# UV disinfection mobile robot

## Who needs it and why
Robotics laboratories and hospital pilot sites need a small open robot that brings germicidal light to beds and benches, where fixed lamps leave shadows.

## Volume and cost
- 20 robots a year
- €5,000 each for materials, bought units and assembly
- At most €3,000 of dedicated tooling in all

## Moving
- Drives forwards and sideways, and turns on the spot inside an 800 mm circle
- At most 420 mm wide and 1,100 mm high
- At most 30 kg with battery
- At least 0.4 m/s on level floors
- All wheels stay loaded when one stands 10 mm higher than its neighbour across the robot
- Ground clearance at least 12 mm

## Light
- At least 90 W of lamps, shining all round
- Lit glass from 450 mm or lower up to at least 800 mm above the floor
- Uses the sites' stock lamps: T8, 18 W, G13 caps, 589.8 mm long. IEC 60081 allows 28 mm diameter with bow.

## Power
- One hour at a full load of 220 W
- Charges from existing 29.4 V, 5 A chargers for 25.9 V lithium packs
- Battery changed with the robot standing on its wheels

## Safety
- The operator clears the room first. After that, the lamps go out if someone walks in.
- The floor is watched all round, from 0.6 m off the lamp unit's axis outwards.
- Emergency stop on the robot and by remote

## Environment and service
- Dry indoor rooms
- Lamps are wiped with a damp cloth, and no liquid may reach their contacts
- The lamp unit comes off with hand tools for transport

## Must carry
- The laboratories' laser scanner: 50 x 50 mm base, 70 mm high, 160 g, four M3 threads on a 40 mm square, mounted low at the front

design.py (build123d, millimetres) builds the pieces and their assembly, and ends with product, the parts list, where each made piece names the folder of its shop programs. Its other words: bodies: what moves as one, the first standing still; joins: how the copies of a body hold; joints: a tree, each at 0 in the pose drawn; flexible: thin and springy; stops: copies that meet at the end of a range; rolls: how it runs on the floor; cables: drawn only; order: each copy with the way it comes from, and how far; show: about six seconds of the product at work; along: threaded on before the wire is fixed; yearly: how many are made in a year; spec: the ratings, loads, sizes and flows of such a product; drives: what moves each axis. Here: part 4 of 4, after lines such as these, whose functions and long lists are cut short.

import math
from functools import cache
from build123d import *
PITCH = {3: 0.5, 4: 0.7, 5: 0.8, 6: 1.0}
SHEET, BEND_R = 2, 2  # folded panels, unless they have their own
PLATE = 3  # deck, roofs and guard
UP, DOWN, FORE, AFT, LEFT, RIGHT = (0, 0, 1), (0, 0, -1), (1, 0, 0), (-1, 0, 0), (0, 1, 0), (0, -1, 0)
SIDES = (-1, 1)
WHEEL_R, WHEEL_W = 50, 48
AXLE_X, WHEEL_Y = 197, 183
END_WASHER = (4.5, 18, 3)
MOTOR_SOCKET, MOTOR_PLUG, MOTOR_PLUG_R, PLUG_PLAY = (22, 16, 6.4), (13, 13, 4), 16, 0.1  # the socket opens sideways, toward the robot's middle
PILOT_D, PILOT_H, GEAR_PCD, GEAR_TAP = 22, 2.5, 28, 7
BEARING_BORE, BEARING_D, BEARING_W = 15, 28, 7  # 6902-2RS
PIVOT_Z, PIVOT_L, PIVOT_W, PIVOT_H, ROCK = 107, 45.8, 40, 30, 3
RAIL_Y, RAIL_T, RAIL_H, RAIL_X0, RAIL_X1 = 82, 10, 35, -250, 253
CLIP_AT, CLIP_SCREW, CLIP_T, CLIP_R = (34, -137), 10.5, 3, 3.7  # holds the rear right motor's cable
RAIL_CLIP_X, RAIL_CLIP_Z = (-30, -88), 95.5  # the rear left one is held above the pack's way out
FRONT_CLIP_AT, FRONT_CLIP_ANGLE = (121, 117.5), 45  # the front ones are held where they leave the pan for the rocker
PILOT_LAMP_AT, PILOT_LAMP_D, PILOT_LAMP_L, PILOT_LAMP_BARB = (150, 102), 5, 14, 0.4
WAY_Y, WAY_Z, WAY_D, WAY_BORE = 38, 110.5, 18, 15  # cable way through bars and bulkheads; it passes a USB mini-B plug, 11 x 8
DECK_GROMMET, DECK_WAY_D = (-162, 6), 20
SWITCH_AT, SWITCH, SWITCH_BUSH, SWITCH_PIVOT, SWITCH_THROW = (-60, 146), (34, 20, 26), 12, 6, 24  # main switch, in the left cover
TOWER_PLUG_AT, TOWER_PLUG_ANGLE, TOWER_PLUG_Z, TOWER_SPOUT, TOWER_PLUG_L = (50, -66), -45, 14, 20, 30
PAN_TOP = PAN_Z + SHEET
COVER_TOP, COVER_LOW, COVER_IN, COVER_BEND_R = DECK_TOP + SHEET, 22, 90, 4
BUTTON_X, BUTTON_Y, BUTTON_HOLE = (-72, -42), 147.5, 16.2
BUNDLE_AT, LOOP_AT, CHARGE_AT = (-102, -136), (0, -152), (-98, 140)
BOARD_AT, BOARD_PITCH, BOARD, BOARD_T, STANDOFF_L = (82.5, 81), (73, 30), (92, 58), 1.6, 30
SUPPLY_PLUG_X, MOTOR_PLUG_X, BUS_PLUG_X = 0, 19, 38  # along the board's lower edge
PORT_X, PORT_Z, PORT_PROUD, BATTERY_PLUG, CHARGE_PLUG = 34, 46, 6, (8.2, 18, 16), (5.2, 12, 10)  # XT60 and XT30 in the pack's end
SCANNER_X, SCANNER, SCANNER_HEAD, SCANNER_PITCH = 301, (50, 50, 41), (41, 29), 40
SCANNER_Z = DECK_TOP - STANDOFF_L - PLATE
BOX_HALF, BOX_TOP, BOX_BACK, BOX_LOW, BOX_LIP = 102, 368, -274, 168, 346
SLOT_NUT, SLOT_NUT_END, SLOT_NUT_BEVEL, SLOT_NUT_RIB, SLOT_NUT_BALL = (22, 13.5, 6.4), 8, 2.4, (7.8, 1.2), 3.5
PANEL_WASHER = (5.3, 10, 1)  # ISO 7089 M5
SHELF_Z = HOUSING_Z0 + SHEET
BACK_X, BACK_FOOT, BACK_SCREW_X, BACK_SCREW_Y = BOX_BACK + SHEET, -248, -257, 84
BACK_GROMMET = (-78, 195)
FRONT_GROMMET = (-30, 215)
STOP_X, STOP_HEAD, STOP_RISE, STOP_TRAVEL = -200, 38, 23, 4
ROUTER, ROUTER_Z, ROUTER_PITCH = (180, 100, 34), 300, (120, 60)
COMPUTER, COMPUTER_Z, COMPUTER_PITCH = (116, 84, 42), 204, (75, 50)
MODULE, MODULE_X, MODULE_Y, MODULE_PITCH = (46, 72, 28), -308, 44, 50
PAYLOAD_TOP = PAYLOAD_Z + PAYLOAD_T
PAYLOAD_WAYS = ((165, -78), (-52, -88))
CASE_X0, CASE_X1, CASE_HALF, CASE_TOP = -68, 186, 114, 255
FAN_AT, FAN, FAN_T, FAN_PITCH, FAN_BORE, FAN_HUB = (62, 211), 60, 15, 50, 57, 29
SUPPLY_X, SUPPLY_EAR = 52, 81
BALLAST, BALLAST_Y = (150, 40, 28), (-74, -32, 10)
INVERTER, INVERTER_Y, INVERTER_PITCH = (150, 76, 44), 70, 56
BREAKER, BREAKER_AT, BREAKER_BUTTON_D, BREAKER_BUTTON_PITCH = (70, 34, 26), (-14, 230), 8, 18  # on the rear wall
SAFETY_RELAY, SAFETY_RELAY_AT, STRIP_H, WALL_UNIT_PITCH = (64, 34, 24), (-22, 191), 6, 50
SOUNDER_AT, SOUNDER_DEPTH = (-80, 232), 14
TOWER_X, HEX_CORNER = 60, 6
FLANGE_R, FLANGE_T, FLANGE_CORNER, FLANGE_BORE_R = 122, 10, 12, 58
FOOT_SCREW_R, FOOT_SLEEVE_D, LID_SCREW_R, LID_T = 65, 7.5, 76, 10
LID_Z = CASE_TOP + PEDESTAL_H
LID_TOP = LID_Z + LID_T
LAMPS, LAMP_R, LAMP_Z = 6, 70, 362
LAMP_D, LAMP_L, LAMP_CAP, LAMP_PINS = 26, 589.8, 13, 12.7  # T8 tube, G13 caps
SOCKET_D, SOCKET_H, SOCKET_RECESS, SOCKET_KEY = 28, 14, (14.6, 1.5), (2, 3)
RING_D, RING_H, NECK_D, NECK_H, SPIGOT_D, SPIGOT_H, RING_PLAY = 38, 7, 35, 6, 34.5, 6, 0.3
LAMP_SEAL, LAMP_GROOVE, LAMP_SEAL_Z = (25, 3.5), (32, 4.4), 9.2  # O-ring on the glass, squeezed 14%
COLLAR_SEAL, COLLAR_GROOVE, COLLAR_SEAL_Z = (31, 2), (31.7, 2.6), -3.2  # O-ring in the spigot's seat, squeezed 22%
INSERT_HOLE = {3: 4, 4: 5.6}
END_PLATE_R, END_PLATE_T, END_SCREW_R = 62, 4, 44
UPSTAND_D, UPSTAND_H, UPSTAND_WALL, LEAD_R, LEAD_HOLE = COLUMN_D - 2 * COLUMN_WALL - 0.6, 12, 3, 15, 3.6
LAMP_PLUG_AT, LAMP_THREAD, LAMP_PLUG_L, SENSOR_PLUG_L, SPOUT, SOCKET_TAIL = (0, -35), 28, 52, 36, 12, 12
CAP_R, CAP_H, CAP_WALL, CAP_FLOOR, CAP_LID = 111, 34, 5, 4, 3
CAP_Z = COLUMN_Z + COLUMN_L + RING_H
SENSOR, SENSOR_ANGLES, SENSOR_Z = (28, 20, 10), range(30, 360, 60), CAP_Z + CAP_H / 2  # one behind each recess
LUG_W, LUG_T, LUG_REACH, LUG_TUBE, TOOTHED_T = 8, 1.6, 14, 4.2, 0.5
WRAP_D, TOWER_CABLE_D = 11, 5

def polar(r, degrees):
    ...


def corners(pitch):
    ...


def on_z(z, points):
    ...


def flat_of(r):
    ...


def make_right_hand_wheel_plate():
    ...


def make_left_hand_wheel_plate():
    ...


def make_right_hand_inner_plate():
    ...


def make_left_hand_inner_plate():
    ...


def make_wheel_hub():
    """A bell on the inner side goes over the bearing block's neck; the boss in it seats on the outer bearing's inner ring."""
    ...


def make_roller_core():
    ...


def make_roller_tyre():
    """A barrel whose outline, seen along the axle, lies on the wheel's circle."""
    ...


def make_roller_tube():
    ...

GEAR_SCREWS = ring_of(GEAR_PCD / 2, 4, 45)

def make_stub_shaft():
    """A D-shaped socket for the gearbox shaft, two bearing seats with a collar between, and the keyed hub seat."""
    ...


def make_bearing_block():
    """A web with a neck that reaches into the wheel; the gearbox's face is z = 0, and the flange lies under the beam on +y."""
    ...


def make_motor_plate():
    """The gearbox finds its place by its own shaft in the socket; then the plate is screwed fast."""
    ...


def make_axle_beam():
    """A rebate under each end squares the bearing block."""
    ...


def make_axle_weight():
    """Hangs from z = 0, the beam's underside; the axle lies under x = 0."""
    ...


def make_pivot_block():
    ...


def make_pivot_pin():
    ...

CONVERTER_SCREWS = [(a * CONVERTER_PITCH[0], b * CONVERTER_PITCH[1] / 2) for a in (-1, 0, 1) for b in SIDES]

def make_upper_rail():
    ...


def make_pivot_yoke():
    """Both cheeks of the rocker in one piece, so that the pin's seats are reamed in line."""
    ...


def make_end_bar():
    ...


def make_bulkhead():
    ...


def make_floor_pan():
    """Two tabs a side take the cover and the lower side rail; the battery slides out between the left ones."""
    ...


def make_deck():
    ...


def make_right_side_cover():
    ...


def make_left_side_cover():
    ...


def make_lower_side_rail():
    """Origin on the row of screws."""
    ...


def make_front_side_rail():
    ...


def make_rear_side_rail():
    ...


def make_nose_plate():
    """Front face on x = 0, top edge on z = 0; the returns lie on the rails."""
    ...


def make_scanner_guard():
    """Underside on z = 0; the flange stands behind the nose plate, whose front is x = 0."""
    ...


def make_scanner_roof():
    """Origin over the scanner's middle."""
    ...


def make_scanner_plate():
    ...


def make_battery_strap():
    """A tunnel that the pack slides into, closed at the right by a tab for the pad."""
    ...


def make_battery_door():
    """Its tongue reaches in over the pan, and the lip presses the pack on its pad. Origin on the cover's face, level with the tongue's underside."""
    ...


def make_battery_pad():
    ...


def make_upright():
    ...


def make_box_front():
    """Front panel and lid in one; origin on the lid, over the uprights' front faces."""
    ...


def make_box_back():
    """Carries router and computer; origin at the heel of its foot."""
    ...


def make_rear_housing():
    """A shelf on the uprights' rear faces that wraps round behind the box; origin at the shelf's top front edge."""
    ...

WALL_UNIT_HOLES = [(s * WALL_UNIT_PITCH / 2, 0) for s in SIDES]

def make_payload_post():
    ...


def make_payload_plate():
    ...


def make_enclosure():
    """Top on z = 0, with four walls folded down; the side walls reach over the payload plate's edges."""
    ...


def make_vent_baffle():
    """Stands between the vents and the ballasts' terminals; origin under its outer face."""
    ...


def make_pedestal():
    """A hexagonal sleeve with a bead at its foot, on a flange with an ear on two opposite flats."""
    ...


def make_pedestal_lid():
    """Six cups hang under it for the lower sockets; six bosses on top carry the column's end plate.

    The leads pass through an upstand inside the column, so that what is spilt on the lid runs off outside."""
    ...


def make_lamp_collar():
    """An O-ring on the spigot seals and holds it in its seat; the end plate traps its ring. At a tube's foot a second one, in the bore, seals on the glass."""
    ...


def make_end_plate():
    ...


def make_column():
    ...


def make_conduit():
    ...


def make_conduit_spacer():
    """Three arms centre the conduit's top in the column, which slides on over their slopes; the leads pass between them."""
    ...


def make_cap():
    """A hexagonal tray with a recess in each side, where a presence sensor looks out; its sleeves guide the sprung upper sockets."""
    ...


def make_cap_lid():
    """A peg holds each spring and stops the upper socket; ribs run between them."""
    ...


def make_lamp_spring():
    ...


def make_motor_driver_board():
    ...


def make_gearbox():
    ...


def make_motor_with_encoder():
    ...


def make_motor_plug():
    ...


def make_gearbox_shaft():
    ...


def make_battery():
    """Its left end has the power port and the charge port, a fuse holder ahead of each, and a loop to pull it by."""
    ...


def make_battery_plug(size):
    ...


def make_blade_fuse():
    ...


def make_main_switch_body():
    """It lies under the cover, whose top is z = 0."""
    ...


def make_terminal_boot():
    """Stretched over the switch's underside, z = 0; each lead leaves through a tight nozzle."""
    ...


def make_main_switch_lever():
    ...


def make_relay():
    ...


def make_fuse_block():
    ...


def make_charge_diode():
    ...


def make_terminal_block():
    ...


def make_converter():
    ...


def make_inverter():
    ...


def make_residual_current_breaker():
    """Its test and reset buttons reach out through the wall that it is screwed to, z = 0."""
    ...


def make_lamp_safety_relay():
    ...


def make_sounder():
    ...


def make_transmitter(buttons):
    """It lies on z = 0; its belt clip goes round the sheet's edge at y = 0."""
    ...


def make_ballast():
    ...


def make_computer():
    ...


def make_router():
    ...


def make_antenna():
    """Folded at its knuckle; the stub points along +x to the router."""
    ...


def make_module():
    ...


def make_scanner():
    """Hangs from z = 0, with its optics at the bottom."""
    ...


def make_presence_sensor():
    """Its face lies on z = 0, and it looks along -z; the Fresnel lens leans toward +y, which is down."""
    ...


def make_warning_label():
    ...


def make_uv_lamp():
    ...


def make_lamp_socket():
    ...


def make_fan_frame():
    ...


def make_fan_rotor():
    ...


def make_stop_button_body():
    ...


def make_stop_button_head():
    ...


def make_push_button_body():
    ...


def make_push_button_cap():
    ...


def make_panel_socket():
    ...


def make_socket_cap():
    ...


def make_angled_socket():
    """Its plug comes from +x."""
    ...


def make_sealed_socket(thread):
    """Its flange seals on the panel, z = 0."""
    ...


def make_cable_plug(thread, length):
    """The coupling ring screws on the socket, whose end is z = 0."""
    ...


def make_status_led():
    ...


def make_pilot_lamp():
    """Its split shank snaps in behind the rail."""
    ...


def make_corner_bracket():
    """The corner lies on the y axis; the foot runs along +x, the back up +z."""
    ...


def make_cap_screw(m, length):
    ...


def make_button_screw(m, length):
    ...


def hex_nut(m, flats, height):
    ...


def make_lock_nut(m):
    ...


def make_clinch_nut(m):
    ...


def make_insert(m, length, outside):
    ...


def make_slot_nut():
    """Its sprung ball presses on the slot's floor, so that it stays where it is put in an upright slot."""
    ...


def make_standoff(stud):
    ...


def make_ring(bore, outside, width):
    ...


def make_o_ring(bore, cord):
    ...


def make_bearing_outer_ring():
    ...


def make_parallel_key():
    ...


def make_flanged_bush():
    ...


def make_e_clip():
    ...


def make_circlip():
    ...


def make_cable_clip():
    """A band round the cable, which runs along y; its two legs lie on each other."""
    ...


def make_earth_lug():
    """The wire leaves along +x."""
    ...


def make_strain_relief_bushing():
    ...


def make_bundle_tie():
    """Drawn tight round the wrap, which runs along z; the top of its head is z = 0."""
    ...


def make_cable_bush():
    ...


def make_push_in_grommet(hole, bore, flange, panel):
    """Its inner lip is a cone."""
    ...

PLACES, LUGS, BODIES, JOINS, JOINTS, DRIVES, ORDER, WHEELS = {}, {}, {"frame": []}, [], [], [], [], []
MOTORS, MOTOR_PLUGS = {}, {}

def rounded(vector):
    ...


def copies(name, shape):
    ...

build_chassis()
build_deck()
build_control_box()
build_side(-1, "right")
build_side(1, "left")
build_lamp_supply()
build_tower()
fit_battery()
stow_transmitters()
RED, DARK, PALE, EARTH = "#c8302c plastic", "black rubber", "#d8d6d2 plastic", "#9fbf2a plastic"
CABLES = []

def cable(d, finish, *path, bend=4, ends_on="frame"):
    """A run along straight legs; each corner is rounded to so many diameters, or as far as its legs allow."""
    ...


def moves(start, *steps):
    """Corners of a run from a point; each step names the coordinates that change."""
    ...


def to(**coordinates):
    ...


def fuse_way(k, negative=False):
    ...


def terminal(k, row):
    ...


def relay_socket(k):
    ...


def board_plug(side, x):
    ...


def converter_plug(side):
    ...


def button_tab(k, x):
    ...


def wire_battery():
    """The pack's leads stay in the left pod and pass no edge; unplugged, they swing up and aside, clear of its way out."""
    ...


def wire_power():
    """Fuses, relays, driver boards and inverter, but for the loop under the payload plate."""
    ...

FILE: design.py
def wire_drives():
    """Motor and encoder cables, and the bus between the boards."""
    def plug(axle_x, side):
        x, y, z = (MOTOR_PLUGS[axle_x, side] * Pos(MOTOR_PLUG[0], 0, 0)).position
        return to(y=y, z=z), to(x=x)
    for s in SIDES:
        x, y, _ = Vector(FRONT_CLIP_AT) + Vector(polar(28, -FRONT_CLIP_ANGLE))
        cable(5, PALE, *moves(board_plug(s, MOTOR_PLUG_X), to(z=PAN_TOP + CLIP_R), to(x=x, y=s * y), to(x=144, y=s * 72, z=44), *plug(AXLE_X, s)), ends_on="front axle")
    cable(5, PALE, *moves(board_plug(-1, -MOTOR_PLUG_X), to(z=PAN_TOP + CLIP_R), to(x=18), to(x=0, y=-157, z=39), to(x=-28, z=28), to(x=-60, z=43), to(x=-112, y=-151, z=44), to(x=-140, y=-100),
                          *plug(-AXLE_X, -1)), bend=5)
    cable(5, PALE, *moves(board_plug(1, -MOTOR_PLUG_X), to(z=32), to(x=35, y=152), to(z=108), to(x=-5, y=RAIL_Y + RAIL_T / 2 + CLIP_R, z=RAIL_CLIP_Z), to(x=-140), to(z=WHEEL_R), *plug(-AXLE_X, 1)))
    cable(3, DARK, *moves(board_plug(-1, BUS_PLUG_X), to(z=40), to(y=-108), to(x=131, y=-86, z=58), to(y=86), to(x=BOARD_AT[0] + BUS_PLUG_X, y=108, z=40), to(y=board_plug(1, 0)[1])),
          board_plug(1, BUS_PLUG_X))


def wire_controls():
    """Power switch, converters, reset button, charge interlock and relay coils meet at the terminal block."""
    def home(k, row):
        x, y, z = terminal(k, row)
        return to(x=x, y=y), to(z=z)
    cable(2, RED, *moves(fuse_way(1), to(z=76), to(y=60), to(x=40, y=20, z=92), to(y=-90, z=82), to(x=-20, y=-112, z=88), to(x=button_tab(1, -4)[0], y=-128, z=82), to(y=-BUTTON_Y)), button_tab(1, -4))
    cable(2, RED, *moves(button_tab(1, 4), to(z=70), *home(6, -1)))
    cable(2, DARK, *moves(fuse_way(2, True), to(z=54), to(x=31, y=70), to(y=-86), to(x=-8), *home(10, 1)))
    cable(3, DARK, *moves((CHARGE_AT[0], CHARGE_AT[1] - 4, COVER_TOP - 16), to(z=76), to(x=-92, y=70), to(y=-87, z=47), to(x=4), *home(17, 1)))
    coil = relay_socket(2)
    cable(2.5, DARK, *moves((PILOT_LAMP_AT[0], PILOT_LAMP_L - RAIL_Y - RAIL_T / 2, PILOT_LAMP_AT[1]), to(y=coil[1]), to(z=80), to(x=coil[0] + 5), to(z=coil[2])))
    for x, k, finish in ((-4, 4, DARK), (4, 5, RED)):
        cable(2, finish, *moves(button_tab(0, x), to(z=70), *home(k, -1)))
    cable(4, DARK, *moves(converter_plug(-1), to(x=20), to(z=78), to(x=-4, y=-116), to(x=-24, y=-104), *home(7, 1)))
    cable(4, DARK, *moves(converter_plug(1), to(x=20), to(y=102), to(x=33, y=100, z=76), to(y=40), to(y=-87, z=62), to(x=-16), *home(8, 1)))
    cable(3.5, DARK, *moves(relay_socket(1), to(z=78), to(y=terminal(15, 1)[1]), to(x=60, z=52), *home(15, 1)))
    cable(3.5, DARK, *moves(relay_socket(2), to(z=83), to(y=-90), to(x=86, y=-105, z=82), to(x=66, y=terminal(13, 1)[1], z=70), to(x=44, z=60), *home(13, 1)))
    cable(3.5, DARK, *moves(relay_socket(3), to(z=90), to(y=-44), to(x=72, y=-66, z=88), to(x=64, y=-76, z=82), to(x=50, y=terminal(11, 1)[1], z=76), to(x=24, z=68), *home(11, 1)))


def wire_control_box():
    """The wrapped bundle with its CAN, supply and signal strands; inside the box."""
    wrap = [(*BUNDLE_AT, COVER_TOP - 12), (*BUNDLE_AT, COVER_TOP + 19), (-137, -125, 165), (-205, -125, 210)]
    cable(WRAP_D, PALE, *wrap, bend=3.3)

    def strand(x, y, z):
        return [(BUNDLE_AT[0] + x, BUNDLE_AT[1] + y, z), *[(a + x, b + y, c + x) for a, b, c in wrap[1:]]]
    low, (gy, gz), terminals, front = BOX_TOP - 10, BACK_GROMMET, SHELF_Z + MODULE[2] + 8, BACK_X + SHEET + COMPUTER[2]
    cable(3.5, PALE, *moves(board_plug(-1, -BUS_PLUG_X), to(z=40), to(x=10, y=-141), to(x=-14, y=-148, z=28), to(x=-44, z=36)), *strand(0, -2.6, 56),
          *moves((-250, -127, 256), to(x=-259, y=-128, z=320), to(x=-256, y=-114, z=low), to(y=-70), to(x=-223, y=-56), to(z=290), to(y=gy - 2.2, z=244), to(z=gz + 2.2), to(x=-310),
                 to(y=-66, z=238), to(y=MODULE_Y - 20), to(x=MODULE_X, y=MODULE_Y + 8), to(z=terminals)), bend=9)
    cable(4, DARK, *moves(terminal(2, -1), to(z=62)), *strand(2.2, 1.3, 92),
          *moves((-255, -122, 258), to(x=-268, y=-126, z=320), to(x=-261, y=-112, z=low), to(y=-56), to(x=-212, y=-38), to(z=COMPUTER_Z + 20), to(x=front)), bend=12)
    cable(4, DARK, *moves(terminal(1, -1), to(z=56)), *strand(-2.2, 1.3, 82),
          *moves((-262, -124, 256), to(x=-277, y=-124, z=322), to(x=-266, y=-110, z=low + 3), to(y=-40), to(x=-226, y=-22), to(z=300), to(x=-222, y=gy + 6, z=236), to(y=gy + 2.2, z=gz - 2.2), to(x=-298),
                 to(y=-66, z=222), to(x=MODULE_X, y=-MODULE_Y + 4), to(z=terminals)), bend=8)
    cable(3.5, DARK, *moves((STOP_X, 0, BOX_TOP - 28), to(z=200), to(x=-218, y=-46, z=176), to(x=-226, y=gy - 2.2), to(x=-244, z=gz - 2.2), to(x=-290), to(x=-326, y=-94, z=gz - 6), to(y=-72, z=222),
                            to(x=MODULE_X, y=-56), to(z=terminals)), bend=6)
    side = COMPUTER[0] / 2
    cable(3, DARK, *moves((-250, -side, 220), to(y=gy + 3), to(y=gy + 2.2, z=gz + 2.2), to(x=-286), to(y=-50, z=200), to(y=MODULE_Y - 12, z=206), to(x=MODULE_X), to(z=terminals)))
    cable(3.5, DARK, *moves((MODULE_X, -20, terminals), to(z=terminals + 14), to(y=20), to(z=terminals)))
    for d, finish, x, y, z in ((4, PALE, -254, 76, 225), (3, DARK, -244, 82, 205)):  # network and 12 V to the router
        cable(d, finish, *moves((x, side, z), to(y=y), to(z=ROUTER_Z - ROUTER[1] / 2)))
    sleeve = [(-164, -11, 175), (-164, -24, 202)]  # a white wrap on the scanner's lead, in front of the box
    cable(8, PALE, *sleeve)
    cable(3.5, DARK, *moves((SCANNER_X, 0, SCANNER_Z + 4), to(z=WAY_Z), to(x=SCANNER_X + 8, y=WAY_Y), to(x=-140), to(x=DECK_GROMMET[0], y=DECK_GROMMET[1]), to(z=142)),
          *moves((sleeve[0][0], -8, 169), to(y=FRONT_GROMMET[0], z=FRONT_GROMMET[1]), to(x=front)))


def wire_tower():
    """Lamp safety relay, fan, sounder, presence sensors, mains and lamp leads."""
    def on_axis(r, angle, z):
        return TOWER_X + polar(r, angle)[0], polar(r, angle)[1], z
    wx, wy = PAYLOAD_WAYS[1]
    wall, (ry, rz) = CASE_X0 + SHEET, SAFETY_RELAY_AT
    right, left = [ry + s * (SAFETY_RELAY[0] / 2 + STRIP_H) for s in SIDES]
    cable(TOWER_CABLE_D, PALE, *moves(terminal(9, -1), to(z=56), to(x=LOOP_AT[0], y=LOOP_AT[1], z=86), to(z=151), to(x=wx, y=wy, z=138), to(z=rz), to(y=right)), bend=3.1)
    cable(2, DARK, *moves((wall + 11, left, rz + 9), to(y=FAN_AT[0] - FAN / 2)))
    cable(2, DARK, *moves((CASE_X0 + SOUNDER_DEPTH, *SOUNDER_AT), to(x=wall + 20), to(z=rz + 10), to(y=right)))
    cable(2, DARK, *moves((wall + 20, left, rz - 11), to(y=24), to(x=-36, y=33), to(y=48), to(x=SUPPLY_X - INVERTER[0] / 2)))

    def behind_sensor(angle, aside):
        return [tuple(Vector(r, aside, SENSOR_Z + 2).rotate(Axis.Z, angle) + Vector(TOWER_X, 0)) for r in (flat_of(CAP_R) - CAP_WALL - SENSOR[2], END_SCREW_R)]
    tail = CASE_TOP - SOCKET_TAIL
    cable(4, PALE, *moves((wall + SAFETY_RELAY[2], BALLAST_Y[1], rz), to(x=-29), to(z=218), to(x=4), to(x=TOWER_X, y=0), to(z=tail)))
    cable(4, PALE, on_axis(0, 0, CASE_TOP + SPOUT + SENSOR_PLUG_L), on_axis(0, 0, SENSOR_Z + 2), behind_sensor(SENSOR_ANGLES[0], 0)[0], bend=3.2)
    for a, b in zip(SENSOR_ANGLES, SENSOR_ANGLES[1:]):
        cable(4, PALE, *behind_sensor(a, 7), *behind_sensor(b, -7)[::-1])
    mains, top = SUPPLY_X - INVERTER[0] / 2 - 6, PAYLOAD_TOP + BALLAST[2] + 6
    feed_x, lead_x = [SUPPLY_X + s * (BALLAST[0] / 2 - 10) for s in SIDES]
    cable(4, PALE, *moves((mains, INVERTER_Y - 8, PAYLOAD_TOP + 26), to(x=mains - 14), to(z=224), to(x=-20, y=38), to(y=BREAKER_AT[0] + 26), to(x=wall + BREAKER[2])))
    cable(4, PALE, *moves((wall + BREAKER[2], BREAKER_AT[0] - 26, BREAKER_AT[1] + 4), to(x=feed_x), to(y=BALLAST_Y[0] - 9), to(z=top)))
    for a, b in ((2, 1), (1, 0)):
        cable(4, PALE, *moves((feed_x, BALLAST_Y[a] - 7, top), to(z=top + 17), to(y=BALLAST_Y[b] + 7), to(z=top)))
    plate, case, column = LUGS["plate"], LUGS["case"], LUGS["column"]
    cable(2.5, EARTH, *moves((mains, INVERTER_Y + 9, PAYLOAD_TOP + 22), to(x=plate[0]), to(z=plate[2])), plate)
    cable(2.5, EARTH, *moves((mains, INVERTER_Y + 12, PAYLOAD_TOP + 27), to(x=mains - 8), to(x=mains - 9, y=case[1], z=200), to(x=case[0])), case)
    cable(2.5, EARTH, *moves((mains, INVERTER_Y + 1, PAYLOAD_TOP + 30), to(x=mains - 10), to(z=217), to(x=2 * SUPPLY_X - mains + 10), to(z=PAYLOAD_TOP + 30), to(x=2 * SUPPLY_X - mains)))
    px, py, plug = TOWER_X + LAMP_PLUG_AT[0], LAMP_PLUG_AT[1], CASE_TOP + SPOUT + LAMP_PLUG_L
    cable(2.5, EARTH, *moves((mains, INVERTER_Y + 5, PAYLOAD_TOP + 29), to(x=mains - 14), to(z=234), to(x=px - 40, y=py, z=228), to(x=px - 7), to(z=tail)))
    for k, y in enumerate(BALLAST_Y):
        cable(5.5, PALE, *moves((lead_x, y, top), to(z=top + 21), to(x=px + 3, y=py + 7 * (k - 1)), to(z=tail)))

    def from_plug(angle, r):
        x, y = polar(r, angle)
        return [(px + x, py + y, plug), (px + x, py + y, plug + 10)]
    roof, floor = LID_TOP + UPSTAND_H, CAP_Z - RING_H - 10
    cable(2.5, EARTH, *from_plug(150, 4), on_axis(LEAD_R, 150, LID_Z - 10), on_axis(LEAD_R, 150, roof + 10),
          *moves((TOWER_X - 17, column[1], floor), to(z=column[2])), column)
    for angle, hole, pin in ((60, 0, 50), (120, 180, 100), (180, 210, 210), (240, 240, 255), (300, 300, 300), (0, 330, 0)):
        lower, upper = LAMP_Z - SOCKET_H / 2, LAMP_Z + LAMP_L + SOCKET_H / 2 + 4
        cable(2.6, PALE, *from_plug(angle, 8.5), on_axis(36, angle, lower), on_axis(LAMP_R - SOCKET_D / 2, angle, lower))
        cable(2.6, PALE, *from_plug(pin, 4), on_axis(LEAD_R, hole, LID_Z - 10), on_axis(LEAD_R, hole, roof + 10),
              on_axis(LEAD_R, angle, floor), on_axis(LEAD_R, angle, upper), on_axis(LAMP_R - SOCKET_D / 2, angle, upper), bend=3.2)


wire_battery()
wire_power()
wire_drives()
wire_controls()
wire_control_box()
wire_tower()

# ======== The product

ALLOY, SHEET_ALLOY = "aluminium 6061-T6", "aluminium 5052-H32"
ANODISED, BLACK, GLOSS = "#19191b black anodised", "#1b1b1a paint", "#0d1119 paint"
GEARMOTOR = "planetary gear motor 36 mm, 24 V, 110 rpm, 1.5 N m, encoder with side-entry socket"
BATTERY_NAME = "lithium battery pack 25.9 V 15 Ah with protection board, thermistor, two fuse holders, XT60 power plug and XT30 charge plug"
SWITCH_NAME = "heavy-duty toggle switch M12, on-off, 32 V 30 A"
ROUTER_NAME = "wireless router 12 V 6 W with two antennas"
STOP_NAME = "low emergency stop button 16 mm, 38 mm head, twist release, 2 NC"
GREEN_NAME, RED_NAME = "green push button 16 mm, momentary, 3 A", "red push button switch 16 mm, latching, 3 A"
FAN_NAME = "axial fan 60 x 60 x 15, 12 V, 28 m3/h"


def made(folder, material, finish):
    return {"folder": folder, "material": material, "finish": finish}


def unit(name, material, finish, grams, tapped_holes=None):
    return {"bought": name, "material": material, "finish": finish, "grams": grams, **({"threads": tapped_holes} if tapped_holes else {})}


def threads(m, points, length, male=False):
    return [{"male": male, "d": m, "pitch": PITCH[m], "from": rounded(p), "to": rounded(Vector(p) + Vector(0, 0, length))} for p in points]


def barrel(end, d=16, start=0, male=True):
    return [{"male": male, "d": d, "pitch": 1, "from": [0, 0, start], "to": [0, 0, end]}]


def grommet(name, grams):
    return {**unit(name, "rubber", "black rubber", grams), "flexible": True}


def bright(name):
    return {"bought": name, "finish": "stainless steel"}


def dark(name):
    return {"bought": name, "finish": "blackened steel"}


MODULE_THREADS = threads(4, [(0, s * MODULE_PITCH / 2, 0) for s in SIDES], 7.5)
WALL_UNIT_THREADS = threads(4, on_z(0, WALL_UNIT_HOLES), 7.5)
SPOUT_THREAD = [{"male": True, "d": 16, "pitch": 1, "from": [TOWER_SPOUT - 9, 0, TOWER_PLUG_Z], "to": [TOWER_SPOUT, 0, TOWER_PLUG_Z]}]

if __name__ == "__main__":
    assembly = Compound(children=[
        *copies("Right-hand wheel plate", make_right_hand_wheel_plate()),  # Right-hand wheel plate
        *copies("Left-hand wheel plate", make_left_hand_wheel_plate()),  # Left-hand wheel plate
        *copies("Right-hand inner plate", make_right_hand_inner_plate()),  # Right-hand inner plate
        *copies("Left-hand inner plate", make_left_hand_inner_plate()),  # Left-hand inner plate
        *copies("Wheel hub", make_wheel_hub()),  # Wheel hub
        *copies("Roller core", make_roller_core()),  # Roller core
        *copies("Roller tyre", make_roller_tyre()),  # Roller tyre
        *copies("Roller tube", make_roller_tube()),  # Roller tube
        *copies("Stub shaft", make_stub_shaft()),  # Stub shaft

        *copies("Bearing block", make_bearing_block()),  # Bearing block
        *copies("Motor plate", make_motor_plate()),  # Motor plate
        *copies("Axle beam", make_axle_beam()),  # Axle beam
        *copies("Axle weight", make_axle_weight()),  # Axle weight
        *copies("Pivot block", make_pivot_block()),  # Pivot block
        *copies("Pivot pin", make_pivot_pin()),  # Pivot pin
        *copies("Upper rail", make_upper_rail()),  # Upper rail
        *copies("Pivot yoke", make_pivot_yoke()),  # Pivot yoke
        *copies("End bar", make_end_bar()),  # End bar
        *copies("Bulkhead", make_bulkhead()),  # Bulkhead
        *copies("Floor pan", make_floor_pan()),  # Floor pan
        *copies("Deck", make_deck()),  # Deck
        *copies("Right side cover", make_right_side_cover()),  # Right side cover
        *copies("Left side cover", make_left_side_cover()),  # Left side cover
        *copies("Lower side rail", make_lower_side_rail()),  # Lower side rail
        *copies("Front side rail", make_front_side_rail()),  # Front side rail
        *copies("Rear side rail", make_rear_side_rail()),  # Rear side rail
        *copies("Nose plate", make_nose_plate()),  # Nose plate
        *copies("Scanner guard", make_scanner_guard()),  # Scanner guard
        *copies("Scanner roof", make_scanner_roof()),  # Scanner roof
        *copies("Scanner plate", make_scanner_plate()),  # Scanner plate
        *copies("Battery strap", make_battery_strap()),  # Battery strap
        *copies("Battery door", make_battery_door()),  # Battery door
        *copies("Battery pad", make_battery_pad()),  # Battery pad
        *copies("Upright", make_upright()),  # Upright
        *copies("Box front", make_box_front()),  # Box front
        *copies("Box back", make_box_back()),  # Box back
        *copies("Rear housing", make_rear_housing()),  # Rear housing
        *copies("Payload post", make_payload_post()),  # Payload post
        *copies("Payload plate", make_payload_plate()),  # Payload plate
        *copies("Enclosure", make_enclosure()),  # Enclosure
        *copies("Vent baffle", make_vent_baffle()),  # Vent baffle
        *copies("Pedestal", make_pedestal()),  # Pedestal
        *copies("Pedestal lid", make_pedestal_lid()),  # Pedestal lid
        *copies("Lamp collar", make_lamp_collar()),  # Lamp collar
        *copies("End plate", make_end_plate()),  # End plate
        *copies("Column", make_column()),  # Column
        *copies("Conduit", make_conduit()),  # Conduit
        *copies("Conduit spacer", make_conduit_spacer()),  # Conduit spacer
        *copies("Cap", make_cap()),  # Cap
        *copies("Cap lid", make_cap_lid()),  # Cap lid
        *copies("Lamp spring", make_lamp_spring()),  # Lamp spring
        *copies("Motor driver board", make_motor_driver_board()),  # Motor driver board
        *copies("Gearbox", make_gearbox()),  # Gearbox
        *copies("Motor with encoder", make_motor_with_encoder()),  # Motor with encoder
        *copies("Gearbox shaft", make_gearbox_shaft()),  # Gearbox shaft
        *copies("Motor plug", make_motor_plug()),  # Motor plug
        *copies("Bearing inner ring", make_ring(BEARING_BORE, 19.2, BEARING_W)),  # Bearing inner ring
        *copies("Bearing outer ring", make_bearing_outer_ring()),  # Bearing outer ring
        *copies("Circlip", make_circlip()),  # Circlip
        *copies("Parallel key", make_parallel_key()),  # Parallel key
        *copies("Hub washer", make_ring(*END_WASHER)),  # Hub washer
        *copies("Pivot bush", make_flanged_bush()),  # Pivot bush
        *copies("E-clip", make_e_clip()),  # E-clip
        *copies("Battery", make_battery()),  # Battery
        *copies("Battery plug", make_battery_plug(BATTERY_PLUG)),  # Battery plug
        *copies("Charge plug", make_battery_plug(CHARGE_PLUG)),  # Charge plug
        *copies("Main fuse", make_blade_fuse()),  # Main fuse
        *copies("Charge fuse", make_blade_fuse()),  # Charge fuse
        *copies("Charge diode", make_charge_diode()),  # Charge diode
        *copies("Main switch body", make_main_switch_body()),  # Main switch body
        *copies("Main switch lever", make_main_switch_lever()),  # Main switch lever
        *copies("Terminal boot", make_terminal_boot()),  # Terminal boot
        *copies("Fuse block", make_fuse_block()),  # Fuse block
        *copies("Terminal block", make_terminal_block()),  # Terminal block
        *copies("Relay", make_relay()),  # Relay
        *copies("Converter 12 V", make_converter()),  # Converter 12 V
        *copies("Converter 5 V", make_converter()),  # Converter 5 V
        *copies("Status LED", make_status_led()),  # Status LED
        *copies("Pilot lamp", make_pilot_lamp()),  # Pilot lamp
        *copies("Laser scanner", make_scanner()),  # Laser scanner
        *copies("Computer", make_computer()),  # Computer
        *copies("Wireless router", make_router()),  # Wireless router
        *copies("Antenna", make_antenna()),  # Antenna
        *copies("Controller", make_module()),  # Controller
        *copies("Stop receiver", make_module()),  # Stop receiver
        *copies("Remote stop", make_transmitter(buttons=2)),  # Remote stop
        *copies("Door contact", make_transmitter(buttons=0)),  # Door contact
        *copies("Stop button body", make_stop_button_body()),  # Stop button body
        *copies("Stop button head", make_stop_button_head()),  # Stop button head
        *copies("Green button body", make_push_button_body()),  # Green button body
        *copies("Green button cap", make_push_button_cap()),  # Green button cap
        *copies("Red button body", make_push_button_body()),  # Red button body
        *copies("Red button cap", make_push_button_cap()),  # Red button cap
        *copies("Charge socket", make_panel_socket()),  # Charge socket
        *copies("Charge socket cap", make_socket_cap()),  # Charge socket cap
        *copies("Tower socket", make_angled_socket()),  # Tower socket
        *copies("Tower plug", make_cable_plug(16, TOWER_PLUG_L)),  # Tower plug
        *copies("Sensor socket", make_sealed_socket(16)),  # Sensor socket
        *copies("Sensor plug", make_cable_plug(16, SENSOR_PLUG_L)),  # Sensor plug
        *copies("Lamp loom socket", make_sealed_socket(LAMP_THREAD)),  # Lamp loom socket
        *copies("Lamp loom plug", make_cable_plug(LAMP_THREAD, LAMP_PLUG_L)),  # Lamp loom plug
        *copies("Panel nut M12x1", hex_nut(SWITCH_BUSH, 14, 3)),  # Panel nut M12x1
        *copies("Panel nut M16x1", hex_nut(16, 18, 3)),  # Panel nut M16x1
        *copies("Panel nut M28x1", hex_nut(LAMP_THREAD, 32, 3)),  # Panel nut M28x1
        *copies("Inverter", make_inverter()),  # Inverter
        *copies("Residual current breaker", make_residual_current_breaker()),  # Residual current breaker
        *copies("Lamp safety relay", make_lamp_safety_relay()),  # Lamp safety relay
        *copies("Sounder", make_sounder()),  # Sounder
        *copies("Lamp ballast", make_ballast()),  # Lamp ballast
        *copies("Fan frame", make_fan_frame()),  # Fan frame
        *copies("Fan rotor", make_fan_rotor()),  # Fan rotor
        *copies("UV lamp", make_uv_lamp()),  # UV lamp
        *copies("Lamp socket", make_lamp_socket()),  # Lamp socket
        *copies("Lamp seal", make_o_ring(*LAMP_SEAL)),  # Lamp seal
        *copies("Collar seal", make_o_ring(*COLLAR_SEAL)),  # Collar seal
        *copies("Presence sensor", make_presence_sensor()),  # Presence sensor
        *copies("Warning label", make_warning_label()),  # Warning label
        *copies("Corner bracket", make_corner_bracket()),  # Corner bracket
        *copies("Slot nut M5", make_slot_nut()),  # Slot nut M5
        *copies("Scanner standoff", make_standoff(stud=True)),  # Scanner standoff
        *copies("Board standoff", make_standoff(stud=False)),  # Board standoff
        *copies("Compression sleeve", make_ring(5.5, FOOT_SLEEVE_D + 0.08, FLANGE_T)),  # Compression sleeve
        *copies("Earth lug", make_earth_lug()),  # Earth lug
        *copies("Toothed washer", make_ring(4.3, 8, TOOTHED_T)),  # Toothed washer
        *copies("Washer M5", make_ring(*PANEL_WASHER)),  # Washer M5
        *copies("Bundle tie", make_bundle_tie()),  # Bundle tie
        *copies("Strain relief bushing", make_strain_relief_bushing()),  # Strain relief bushing
        *copies("Cable clip", make_cable_clip()),  # Cable clip
        *copies("Cable bush", make_cable_bush()),  # Cable bush
        *copies("Grommet 16", make_push_in_grommet(16, 12, 21, SHEET)),  # Grommet 16
        *copies("Grommet 18", make_push_in_grommet(WAY_D, WAY_BORE, 22, SHEET)),  # Grommet 18
        *copies("Grommet 20", make_push_in_grommet(DECK_WAY_D, 15, 25, PLATE)),  # Grommet 20
        *copies("Roller screw M3x55", make_cap_screw(3, 55)),  # Roller screw M3x55
        *copies("Roof screw M3x8, nylon patch", make_cap_screw(3, 8)),  # Roof screw M3x8, nylon patch
        *copies("Cap screw M5x10, thread lock", make_cap_screw(5, 10)),  # Cap screw M5x10, thread lock
        *copies("Cap screw M5x12, thread lock", make_cap_screw(5, 12)),  # Cap screw M5x12, thread lock
        *copies("Cap screw M5x16, thread lock", make_cap_screw(5, 16)),  # Cap screw M5x16, thread lock
        *copies("Cap screw M5x20, thread lock", make_cap_screw(5, 20)),  # Cap screw M5x20, thread lock
        *copies("Pedestal screw M5x16, thread lock", make_cap_screw(5, 16)),  # Pedestal screw M5x16, thread lock
        *copies("Button screw M3x8, nylon patch", make_button_screw(3, 8)),  # Button screw M3x8, nylon patch
        *copies("Button screw M4x8, thread lock", make_button_screw(4, 8)),  # Button screw M4x8, thread lock
        *copies("Button screw M4x12, thread lock", make_button_screw(4, 12)),  # Button screw M4x12, thread lock
        *copies("Button screw M6x12, thread lock", make_button_screw(6, 12)),  # Button screw M6x12, thread lock
        *copies("Button screw M6x16, thread lock", make_button_screw(6, 16)),  # Button screw M6x16, thread lock
        *copies("Black screw M4x8, nylon patch", make_button_screw(4, 8)),  # Black screw M4x8, nylon patch
        *copies("Frame screw M4x20, thread lock", make_button_screw(4, 20)),  # Frame screw M4x20, thread lock
        *copies("Frame screw M4x25", make_button_screw(4, 25)),  # Frame screw M4x25
        *copies("Earth screw M4x6", make_button_screw(4, 6)),  # Earth screw M4x6
        *copies("Earth screw M4x10", make_button_screw(4, 10)),  # Earth screw M4x10
        *copies("Nut M3, thread lock", hex_nut(3, 5.5, 2.4)),  # Nut M3, thread lock
        *copies("Lock nut M3", make_lock_nut(3)),  # Lock nut M3
        *copies("Lock nut M4", make_lock_nut(4)),  # Lock nut M4
        *copies("Clinch nut M4", make_clinch_nut(4)),  # Clinch nut M4
        *copies("Clinch nut M5", make_clinch_nut(5)),  # Clinch nut M5
        *copies("Insert M3", make_insert(3, 6, INSERT_HOLE[3])),  # Insert M3
        *copies("Insert M4", make_insert(4, 8, INSERT_HOLE[4] + 0.08)),  # Insert M4
    ])

product = {
    "name": "UV disinfection mobile robot",
    "yearly": 20,
    "pieces": {
        "Right-hand wheel plate": made("right_hand_wheel_plate", "structural steel S355", "#b23a2a paint"),
        "Left-hand wheel plate": made("left_hand_wheel_plate", "structural steel S355", "#b23a2a paint"),
        "Right-hand inner plate": made("right_hand_inner_plate", "structural steel S355", "#b23a2a paint"),
        "Left-hand inner plate": made("left_hand_inner_plate", "structural steel S355", "#b23a2a paint"),
        "Wheel hub": made("wheel_hub", ALLOY, "aluminium"),
        "Roller core": made("roller_core", "PA6", "white plastic"),
        "Roller tyre": made("roller_tyre", "TPU", "#9a9a96 rubber"),
        "Roller tube": made("roller_tube", "brass C260", "brass"),
        "Stub shaft": made("stub_shaft", "steel C45", "blackened steel"),
        "Bearing block": made("bearing_block", ALLOY, "aluminium"),
        "Motor plate": made("motor_plate", SHEET_ALLOY, "aluminium"),
        "Axle beam": made("axle_beam", ALLOY, "aluminium"),
        "Axle weight": made("axle_weight", "structural steel S355", BLACK),
        "Pivot block": made("pivot_block", ALLOY, "aluminium"),
        "Pivot pin": made("pivot_pin", "stainless steel 303", "stainless steel"),
        "Upper rail": made("upper_rail", ALLOY, ANODISED),
        "Pivot yoke": made("pivot_yoke", ALLOY, ANODISED),
        "End bar": made("end_bar", ALLOY, ANODISED),
        "Bulkhead": made("bulkhead", ALLOY, ANODISED),
        "Floor pan": made("floor_pan", SHEET_ALLOY, BLACK),
        "Deck": made("deck", SHEET_ALLOY, BLACK),
        "Right side cover": made("right_side_cover", SHEET_ALLOY, BLACK),
        "Left side cover": made("left_side_cover", SHEET_ALLOY, BLACK),
        "Lower side rail": made("lower_side_rail", SHEET_ALLOY, BLACK),
        "Nose plate": made("nose_plate", SHEET_ALLOY, BLACK),
        "Scanner guard": made("scanner_guard", SHEET_ALLOY, "aluminium"),
        "Scanner roof": made("scanner_roof", SHEET_ALLOY, BLACK),
        "Scanner plate": made("scanner_plate", SHEET_ALLOY, BLACK),
        "Battery strap": made("battery_strap", SHEET_ALLOY, "aluminium"),
        "Battery pad": made("battery_pad", "foam", "black foam"),
        "Upright": made("upright", "aluminium 6063-T6", ANODISED),
        "Box front": made("box_front", SHEET_ALLOY, GLOSS),
        "Box back": made("box_back", SHEET_ALLOY, GLOSS),
        "Rear housing": made("rear_housing", SHEET_ALLOY, GLOSS),
        "Payload post": made("payload_post", ALLOY, "aluminium"),
        "Payload plate": made("payload_plate", ALLOY, ANODISED),
        "Enclosure": made("enclosure", SHEET_ALLOY, BLACK),
        "Vent baffle": made("vent_baffle", SHEET_ALLOY, BLACK),
        "Pedestal": made("pedestal", "PA12", BLACK),
        "Pedestal lid": made("pedestal_lid", "PA12", BLACK),
        "Lamp collar": made("lamp_collar", "PTFE", "black plastic"),  # carbon-filled: it stands the UV-C and the heat of the lamp ends
        "End plate": made("end_plate", SHEET_ALLOY, "polished aluminium"),
        "Column": made("column", "aluminium 6063-T6", "polished aluminium"),
        "Conduit": made("conduit", "PVC", "grey plastic"),
        "Cap": made("cap", "PA12", BLACK),
        "Cap lid": made("cap_lid", "PA12", BLACK),
        "Lamp spring": made("lamp_spring", "stainless steel 304", "stainless steel"),
        "Motor driver board": made("motor_driver_board", "FR4", "green plastic"),
        "Battery door": made("battery_door", SHEET_ALLOY, BLACK),
        "Front side rail": made("front_side_rail", SHEET_ALLOY, BLACK),
        "Rear side rail": made("rear_side_rail", SHEET_ALLOY, BLACK),
        "Conduit spacer": made("conduit_spacer", "PA12", "white plastic"),
        "Gearbox": unit(GEARMOTOR, "steel and zinc", "steel", 181.7, threads(3, on_z(0, GEAR_SCREWS), -GEAR_TAP)),
        "Motor with encoder": unit(GEARMOTOR, "zinc steel", "grey zinc steel", 227),
        "Gearbox shaft": unit(GEARMOTOR, "steel C45", "steel", 11),
        "Motor plug": unit("keyed latching cable plug, six ways, 2 mm pitch, 3 A", "pa6", "white plastic", 0.7),
        "Bearing inner ring": {"bought": "BEARING 6902-2RS"},
        "Bearing outer ring": {"bought": "BEARING 6902-2RS"},
        "Circlip": unit("bore circlip DIN 472 28 x 1.2, groove 29.4 x 1.3", "spring steel", "blackened steel", 1.8),
        "Parallel key": unit("parallel key DIN6885 A 4 x 4 x 12, steel C45", "steel C45", "steel", 1.4),
        "Hub washer": unit("thick shaft end washer M4, 18 x 3, steel C45", "steel C45", "zinc steel", 5.6),
        "Pivot bush": unit("flanged plain bush 10 x 12 x 10, flange 18, plastic", "filled pa6 with solid lubricant", "dark grey plastic", 0.7),
        "E-clip": {"bought": "DIN6799 8"},
        "Battery": unit(BATTERY_NAME, "lithium cells in a plastic case", "#1f3f8f plastic", 2200),
        "Battery plug": unit(BATTERY_NAME, "pa6", "#e0b020 plastic", 4),
        "Charge plug": unit(BATTERY_NAME, "pa6", "#e0b020 plastic", 1.2),
        "Main fuse": unit("blade fuse ISO 8820-3, 20 A, 58 V, breaks 1000 A", "pa6", "yellow plastic", 1.5),
        "Charge fuse": unit("blade fuse ISO 8820-3, 7.5 A, 58 V, breaks 1000 A", "pa6", "brown plastic", 1.5),
        "Charge diode": unit("Schottky blocking diode module 60 V 15 A, insulated base, shrouded terminals", "pbt", "black plastic", 12),
        "Main switch body": unit(SWITCH_NAME, "phenolic", "black plastic", 36, barrel(SWITCH_PIVOT + 2, SWITCH_BUSH, -SHEET)),
        "Main switch lever": unit(SWITCH_NAME, "brass", "nickel", 2.5),
        "Terminal boot": grommet("insulating rubber boot for the rear of a toggle switch, 34 x 20, two leads", 6),
        "Fuse block": unit("blade fuse block, four ways with negative bus and shrouded terminals, 32 V 30 A", "pbt", "black plastic", 110),
        "Terminal block": unit("push-in terminal block, 18 ways with four entries each, 1.5 mm2, 10 A", "pa6", "dark grey plastic", 50),
        "Relay": unit("power relay 24 V 35 A, normally open, with mirror contact and coil varistor", "pbt", "black plastic", 64),
        "Converter 12 V": unit("DC-DC converter 24 V to 12 V, 60 W, baseplate cooled", "aluminium", "aluminium", 85, threads(3, on_z(0, CONVERTER_SCREWS), 7.5)),
        "Converter 5 V": unit("DC-DC converter 24 V to 5 V, 25 W, baseplate cooled", "aluminium", "aluminium", 85, threads(3, on_z(0, CONVERTER_SCREWS), 7.5)),
        "Status LED": {"bought": "LED 5", "finish": "#30e050 plastic"},
        "Pilot lamp": unit("snap-in LED indicator 5 mm, green, 24 V 0.2 W, with leads", "pa6", "#30e050 plastic", 0.5),
        "Laser scanner": unit("laser scanner 240 degrees, 5.6 m, 5 V 2.5 W, USB", "pc", "black plastic", 160, threads(3, on_z(0, corners((SCANNER_PITCH, SCANNER_PITCH))), -6.5)),
        "Computer": unit("fanless computer 12 V 15 W", "aluminium", "dark grey paint", 480, threads(4, on_z(0, corners(COMPUTER_PITCH)), 7.5)),
        "Wireless router": unit(ROUTER_NAME, "abs", "black plastic", 260, threads(4, on_z(0, corners(ROUTER_PITCH)), 7.5)),
        "Antenna": unit(ROUTER_NAME, "abs", "white plastic", 12),
        "Controller": unit("input and output controller 5 V 1 W, USB and CAN, relay outputs, watchdog", "abs", "black plastic", 70, MODULE_THREADS),
        "Stop receiver": unit("remote stop receiver 24 V 1 W for two transmitters, with safety relay, monitored reset, instant and delayed contacts, a start output and a safety output of its own for the second transmitter", "abs", "black plastic", 80, MODULE_THREADS),
        "Remote stop": unit("hand transmitter for the stop receiver, stop and start buttons, own cell, belt clip", "abs", "yellow plastic", 24),
        "Door contact": unit("radio door contact for the stop receiver, own cell, belt clip", "abs", "dark grey plastic", 22),
        "Stop button body": unit(STOP_NAME, "pa6", "chrome", 12, barrel(-10)),
        "Stop button head": unit(STOP_NAME, "pa6", "#b8283c plastic", 7),
        "Green button body": unit(GREEN_NAME, "pa6", "#3fae49 plastic", 7, barrel(-15)),
        "Green button cap": unit(GREEN_NAME, "pc", "#3fae49 plastic", 1),
        "Red button body": unit(RED_NAME, "pa6", "#d8303c plastic", 7, barrel(-15)),
        "Red button cap": unit(RED_NAME, "pc", "#d8303c plastic", 1),
        "Charge socket": unit("keyed charging socket 16 mm, two poles, 5 A, with a separate break contact that the plug opens", "zinc", "nickel", 12, barrel(-16)),
        "Charge socket cap": unit("push-on rubber dust cap for a 16 mm socket", "rubber", "black rubber", 1.3),
        "Tower socket": unit("keyed right-angle panel socket M16, two pins, 15 A", "pa6", RED, 14, barrel(-16) + SPOUT_THREAD),
        "Tower plug": unit("keyed cable plug M16, two pins, 15 A", "pa6", "black plastic", 12, barrel(-7, male=False)),
        "Sensor socket": unit("sealed keyed panel socket M16, seven pins, 60 V 3 A", "pa6", "black plastic", 8, barrel(-SOCKET_TAIL) + barrel(SPOUT, start=3)),
        "Sensor plug": unit("sealed keyed cable plug M16, seven pins, 60 V 3 A", "pa6", "black plastic", 12, barrel(-7, male=False)),
        "Lamp loom socket": unit("sealed keyed panel socket M28, 26 pins with earth, 500 V 5 A", "pa6", "black plastic", 26, barrel(-SOCKET_TAIL, LAMP_THREAD) + barrel(SPOUT, LAMP_THREAD, 3)),
        "Lamp loom plug": unit("sealed keyed cable plug M28, 26 pins with earth, 500 V 5 A", "pa6", "black plastic", 44, barrel(-7, LAMP_THREAD, male=False)),
        "Panel nut M12x1": unit("panel nut M12x1, 14 across flats", "brass", "nickel", 1.4, barrel(3, SWITCH_BUSH, male=False)),
        "Panel nut M16x1": unit("panel nut M16x1, 18 across flats", "brass", "nickel", 2.4, barrel(3, male=False)),
        "Panel nut M28x1": unit("panel nut M28x1, 32 across flats", "brass", "nickel", 6.9, barrel(3, LAMP_THREAD, male=False)),
        "Inverter": unit("inverter 24 V to 230 V, 200 W, with inrush limiter, fuse, thermal cut-out, remote input and shrouded terminals", "aluminium", "black paint", 600),
        "Residual current breaker": unit("panel residual current breaker 230 V 6 A, two poles, type A, 10 mA, 30 ms, latching, shrouded terminals", "PC V0", "dark grey plastic", 70, WALL_UNIT_THREADS),
        "Lamp safety relay": unit("two-channel safety relay 12 V 2 W with cross-short detection, 24 V enable and monitored start inputs, one instant and two on-delayed contacts", "pa6", "black plastic", 65, WALL_UNIT_THREADS),
        "Sounder": unit("pulsing panel buzzer 16 mm, 12 V 0.3 W, 85 dB", "pa6", "black plastic", 6, barrel(-SOUNDER_DEPTH)),
        "Lamp ballast": unit("electronic ballast 230 V for two T8 tubes of 18 W", "steel", "dark grey paint", 150),
        "Fan frame": unit(FAN_NAME, "pbt, glass-filled", "black plastic", 26),
        "Fan rotor": unit(FAN_NAME, "pbt, glass-filled", "dark grey plastic", 16),
        "UV lamp": unit("germicidal UV-C lamp T8 G13, 18 W, 254 nm, 590 long", "glass", "#55d4f8 lit", 75),
        "Lamp socket": unit("push-on lamp socket G13, ceramic, keyed, spring clip contacts, 250 V 2 A", "ceramic", "white plastic", 17, threads(3, [(0, 0, SOCKET_RECESS[1] - SOCKET_H)], 6)),
        "Lamp seal": {"bought": "ORING 25x3.5", "material": "silicone", "finish": "black rubber"},  # 50 Shore A, so that a tube slides through by hand
        "Collar seal": {"bought": "ORING 31x2", "material": "silicone", "finish": "black rubber"},
        "Presence sensor": unit("passive infrared presence sensor, 140 x 110 degrees, black lens, 12 V 0.2 W, fail-safe relay contact 24 V 0.5 A", "abs", "#1b1b1a plastic", 9),
        "Warning label": unit("printed self-adhesive label, 100 across, laminated: do not lean or push here, the robot can tip over", "pc", "yellow plastic", 2.8),
        "Corner bracket": unit("corner bracket 40 x 40 for profile 40, die-cast", "aluminium A380", "aluminium", 50),
        "Slot nut M5": unit("T-slot nut for profile, slot 8, M5, drop-in with ball, steel", "mild steel", "zinc steel", 14.3, threads(5, [(0, 0, SLOT_NUT_RIB[1])], -SLOT_NUT_RIB[1] - SLOT_NUT[2])),
        "Scanner standoff": unit("male-female hexagon standoff M3 x 30 + 6, 5.5 across flats, brass", "brass", "black paint", 6.7, threads(3, [(0, 0, -0.75)], -5.25, True) + threads(3, [(0, 0, STANDOFF_L)], -6)),
        "Board standoff": unit("hexagon standoff M3 x 30, female-female, 5.5 across flats, brass", "brass", "brass", 5.9, threads(3, [(0, 0, 0)], 8) + threads(3, [(0, 0, STANDOFF_L)], -8)),
        "Compression sleeve": unit("knurled compression limiter sleeve for M5, 10 long, brass", "brass", "brass", 1.8),
        "Earth lug": unit("bare ring terminal 2.5 mm2, M4", "copper, tinned", "tin", 1.2),
        "Toothed washer": unit("serrated lock washer M4, DIN 6798 A, 4.3 x 8 x 0.5", "stainless steel 304", "stainless steel", 0.15),
        "Washer M5": bright("ISO7089 M5"),
        "Bundle tie": {**unit("cable tie 3.6 x 140, nylon, 180 N", "pa66", "black plastic", 0.4), "flexible": True},
        "Strain relief bushing": unit("strain relief bushing, hole 10 x 9, round cord 5", "pa6", "black plastic", 0.95),
        "Cable clip": unit("nylon cord grip clip for a 5 mm cable, M4", "pa6", "black plastic", 0.6),
        "Cable bush": unit("ribbed nylon cable bush 18 x 15, 10 long", "pa6", "black plastic", 1),
        "Grommet 16": grommet("push-in rubber cable bush 16 x 12, 2 mm panel", 1.2),
        "Grommet 18": grommet("push-in rubber cable bush 18 x 15, 2 mm panel", 1.1),
        "Grommet 20": grommet("push-in rubber cable bush 20 x 15, 3 mm panel", 1.6),
        "Roller screw M3x55": bright("ISO4762 M3x55"),
        "Roof screw M3x8, nylon patch": dark("ISO4762 M3x8"),
        "Cap screw M5x10, thread lock": bright("ISO4762 M5x10"),
        "Cap screw M5x12, thread lock": bright("ISO4762 M5x12"),
        "Cap screw M5x16, thread lock": bright("ISO4762 M5x16"),
        "Cap screw M5x20, thread lock": bright("ISO4762 M5x20"),
        "Pedestal screw M5x16, thread lock": dark("ISO4762 M5x16"),
        "Button screw M3x8, nylon patch": bright("ISO7380 M3x8"),
        "Button screw M4x8, thread lock": bright("ISO7380 M4x8"),
        "Button screw M4x12, thread lock": bright("ISO7380 M4x12"),
        "Button screw M6x12, thread lock": bright("ISO7380 M6x12"),
        "Button screw M6x16, thread lock": bright("ISO7380 M6x16"),
        "Black screw M4x8, nylon patch": dark("ISO7380 M4x8"),
        "Frame screw M4x20, thread lock": dark("ISO7380 M4x20"),
        "Frame screw M4x25": dark("ISO7380 M4x25"),
        "Earth screw M4x6": bright("ISO7380 M4x6"),
        "Earth screw M4x10": bright("ISO7380 M4x10"),
        "Nut M3, thread lock": dark("ISO4032 M3"),
        "Lock nut M3": bright("ISO10511 M3"),
        "Lock nut M4": bright("ISO10511 M4"),
        "Clinch nut M4": {"bought": "CLINCH M4"},
        "Clinch nut M5": {"bought": "CLINCH M5"},
        "Insert M3": {"bought": "INSERT M3x6"},
        "Insert M4": unit("knurled heat-set insert M4, 8 long, for a 5.6 hole, brass", "brass", "brass", 1, threads(4, [(0, 0, 0)], -8)),
    },
    "bodies": BODIES,
    "joins": JOINS,
    "joints": JOINTS,
    "drives": DRIVES,
    "stops": [{"joint": "front axle", "at": s * ROCK, "between": ["Axle beam-1", rail]} for s, rail in zip(SIDES, ("Upper rail-1", "Upper rail-2"))],
    "rolls": {"along": list(FORE), "wheels": WHEELS},  # it also moves sideways and turns on the spot
    "cables": CABLES,
    "order": ORDER,
    "show": [
        {"move": {"red button": 2.5}, "seconds": 0.3},
        {"move": {"green button": 2.5}, "seconds": 0.3},
        {"move": {"green button": 0}, "seconds": 0.2},
        {"move": {"roll": 600, "fan": 1440}, "seconds": 2},
        {"move": {"fan": 2160}, "light": True, "seconds": 1.2},
        {"light": False, "seconds": 0.2},
        {"move": {"roll": 0, "fan": 3600}, "seconds": 2},
        {"move": {"fan": 4320}, "light": True, "seconds": 1.2},
        {"move": {"stop button": STOP_TRAVEL}, "light": False, "seconds": 0.5}],
    "spec": {"size": [670, 418, 985], "grams": 27200, "volts": 25.9, "watts": 220, "run_hours": 1},
}
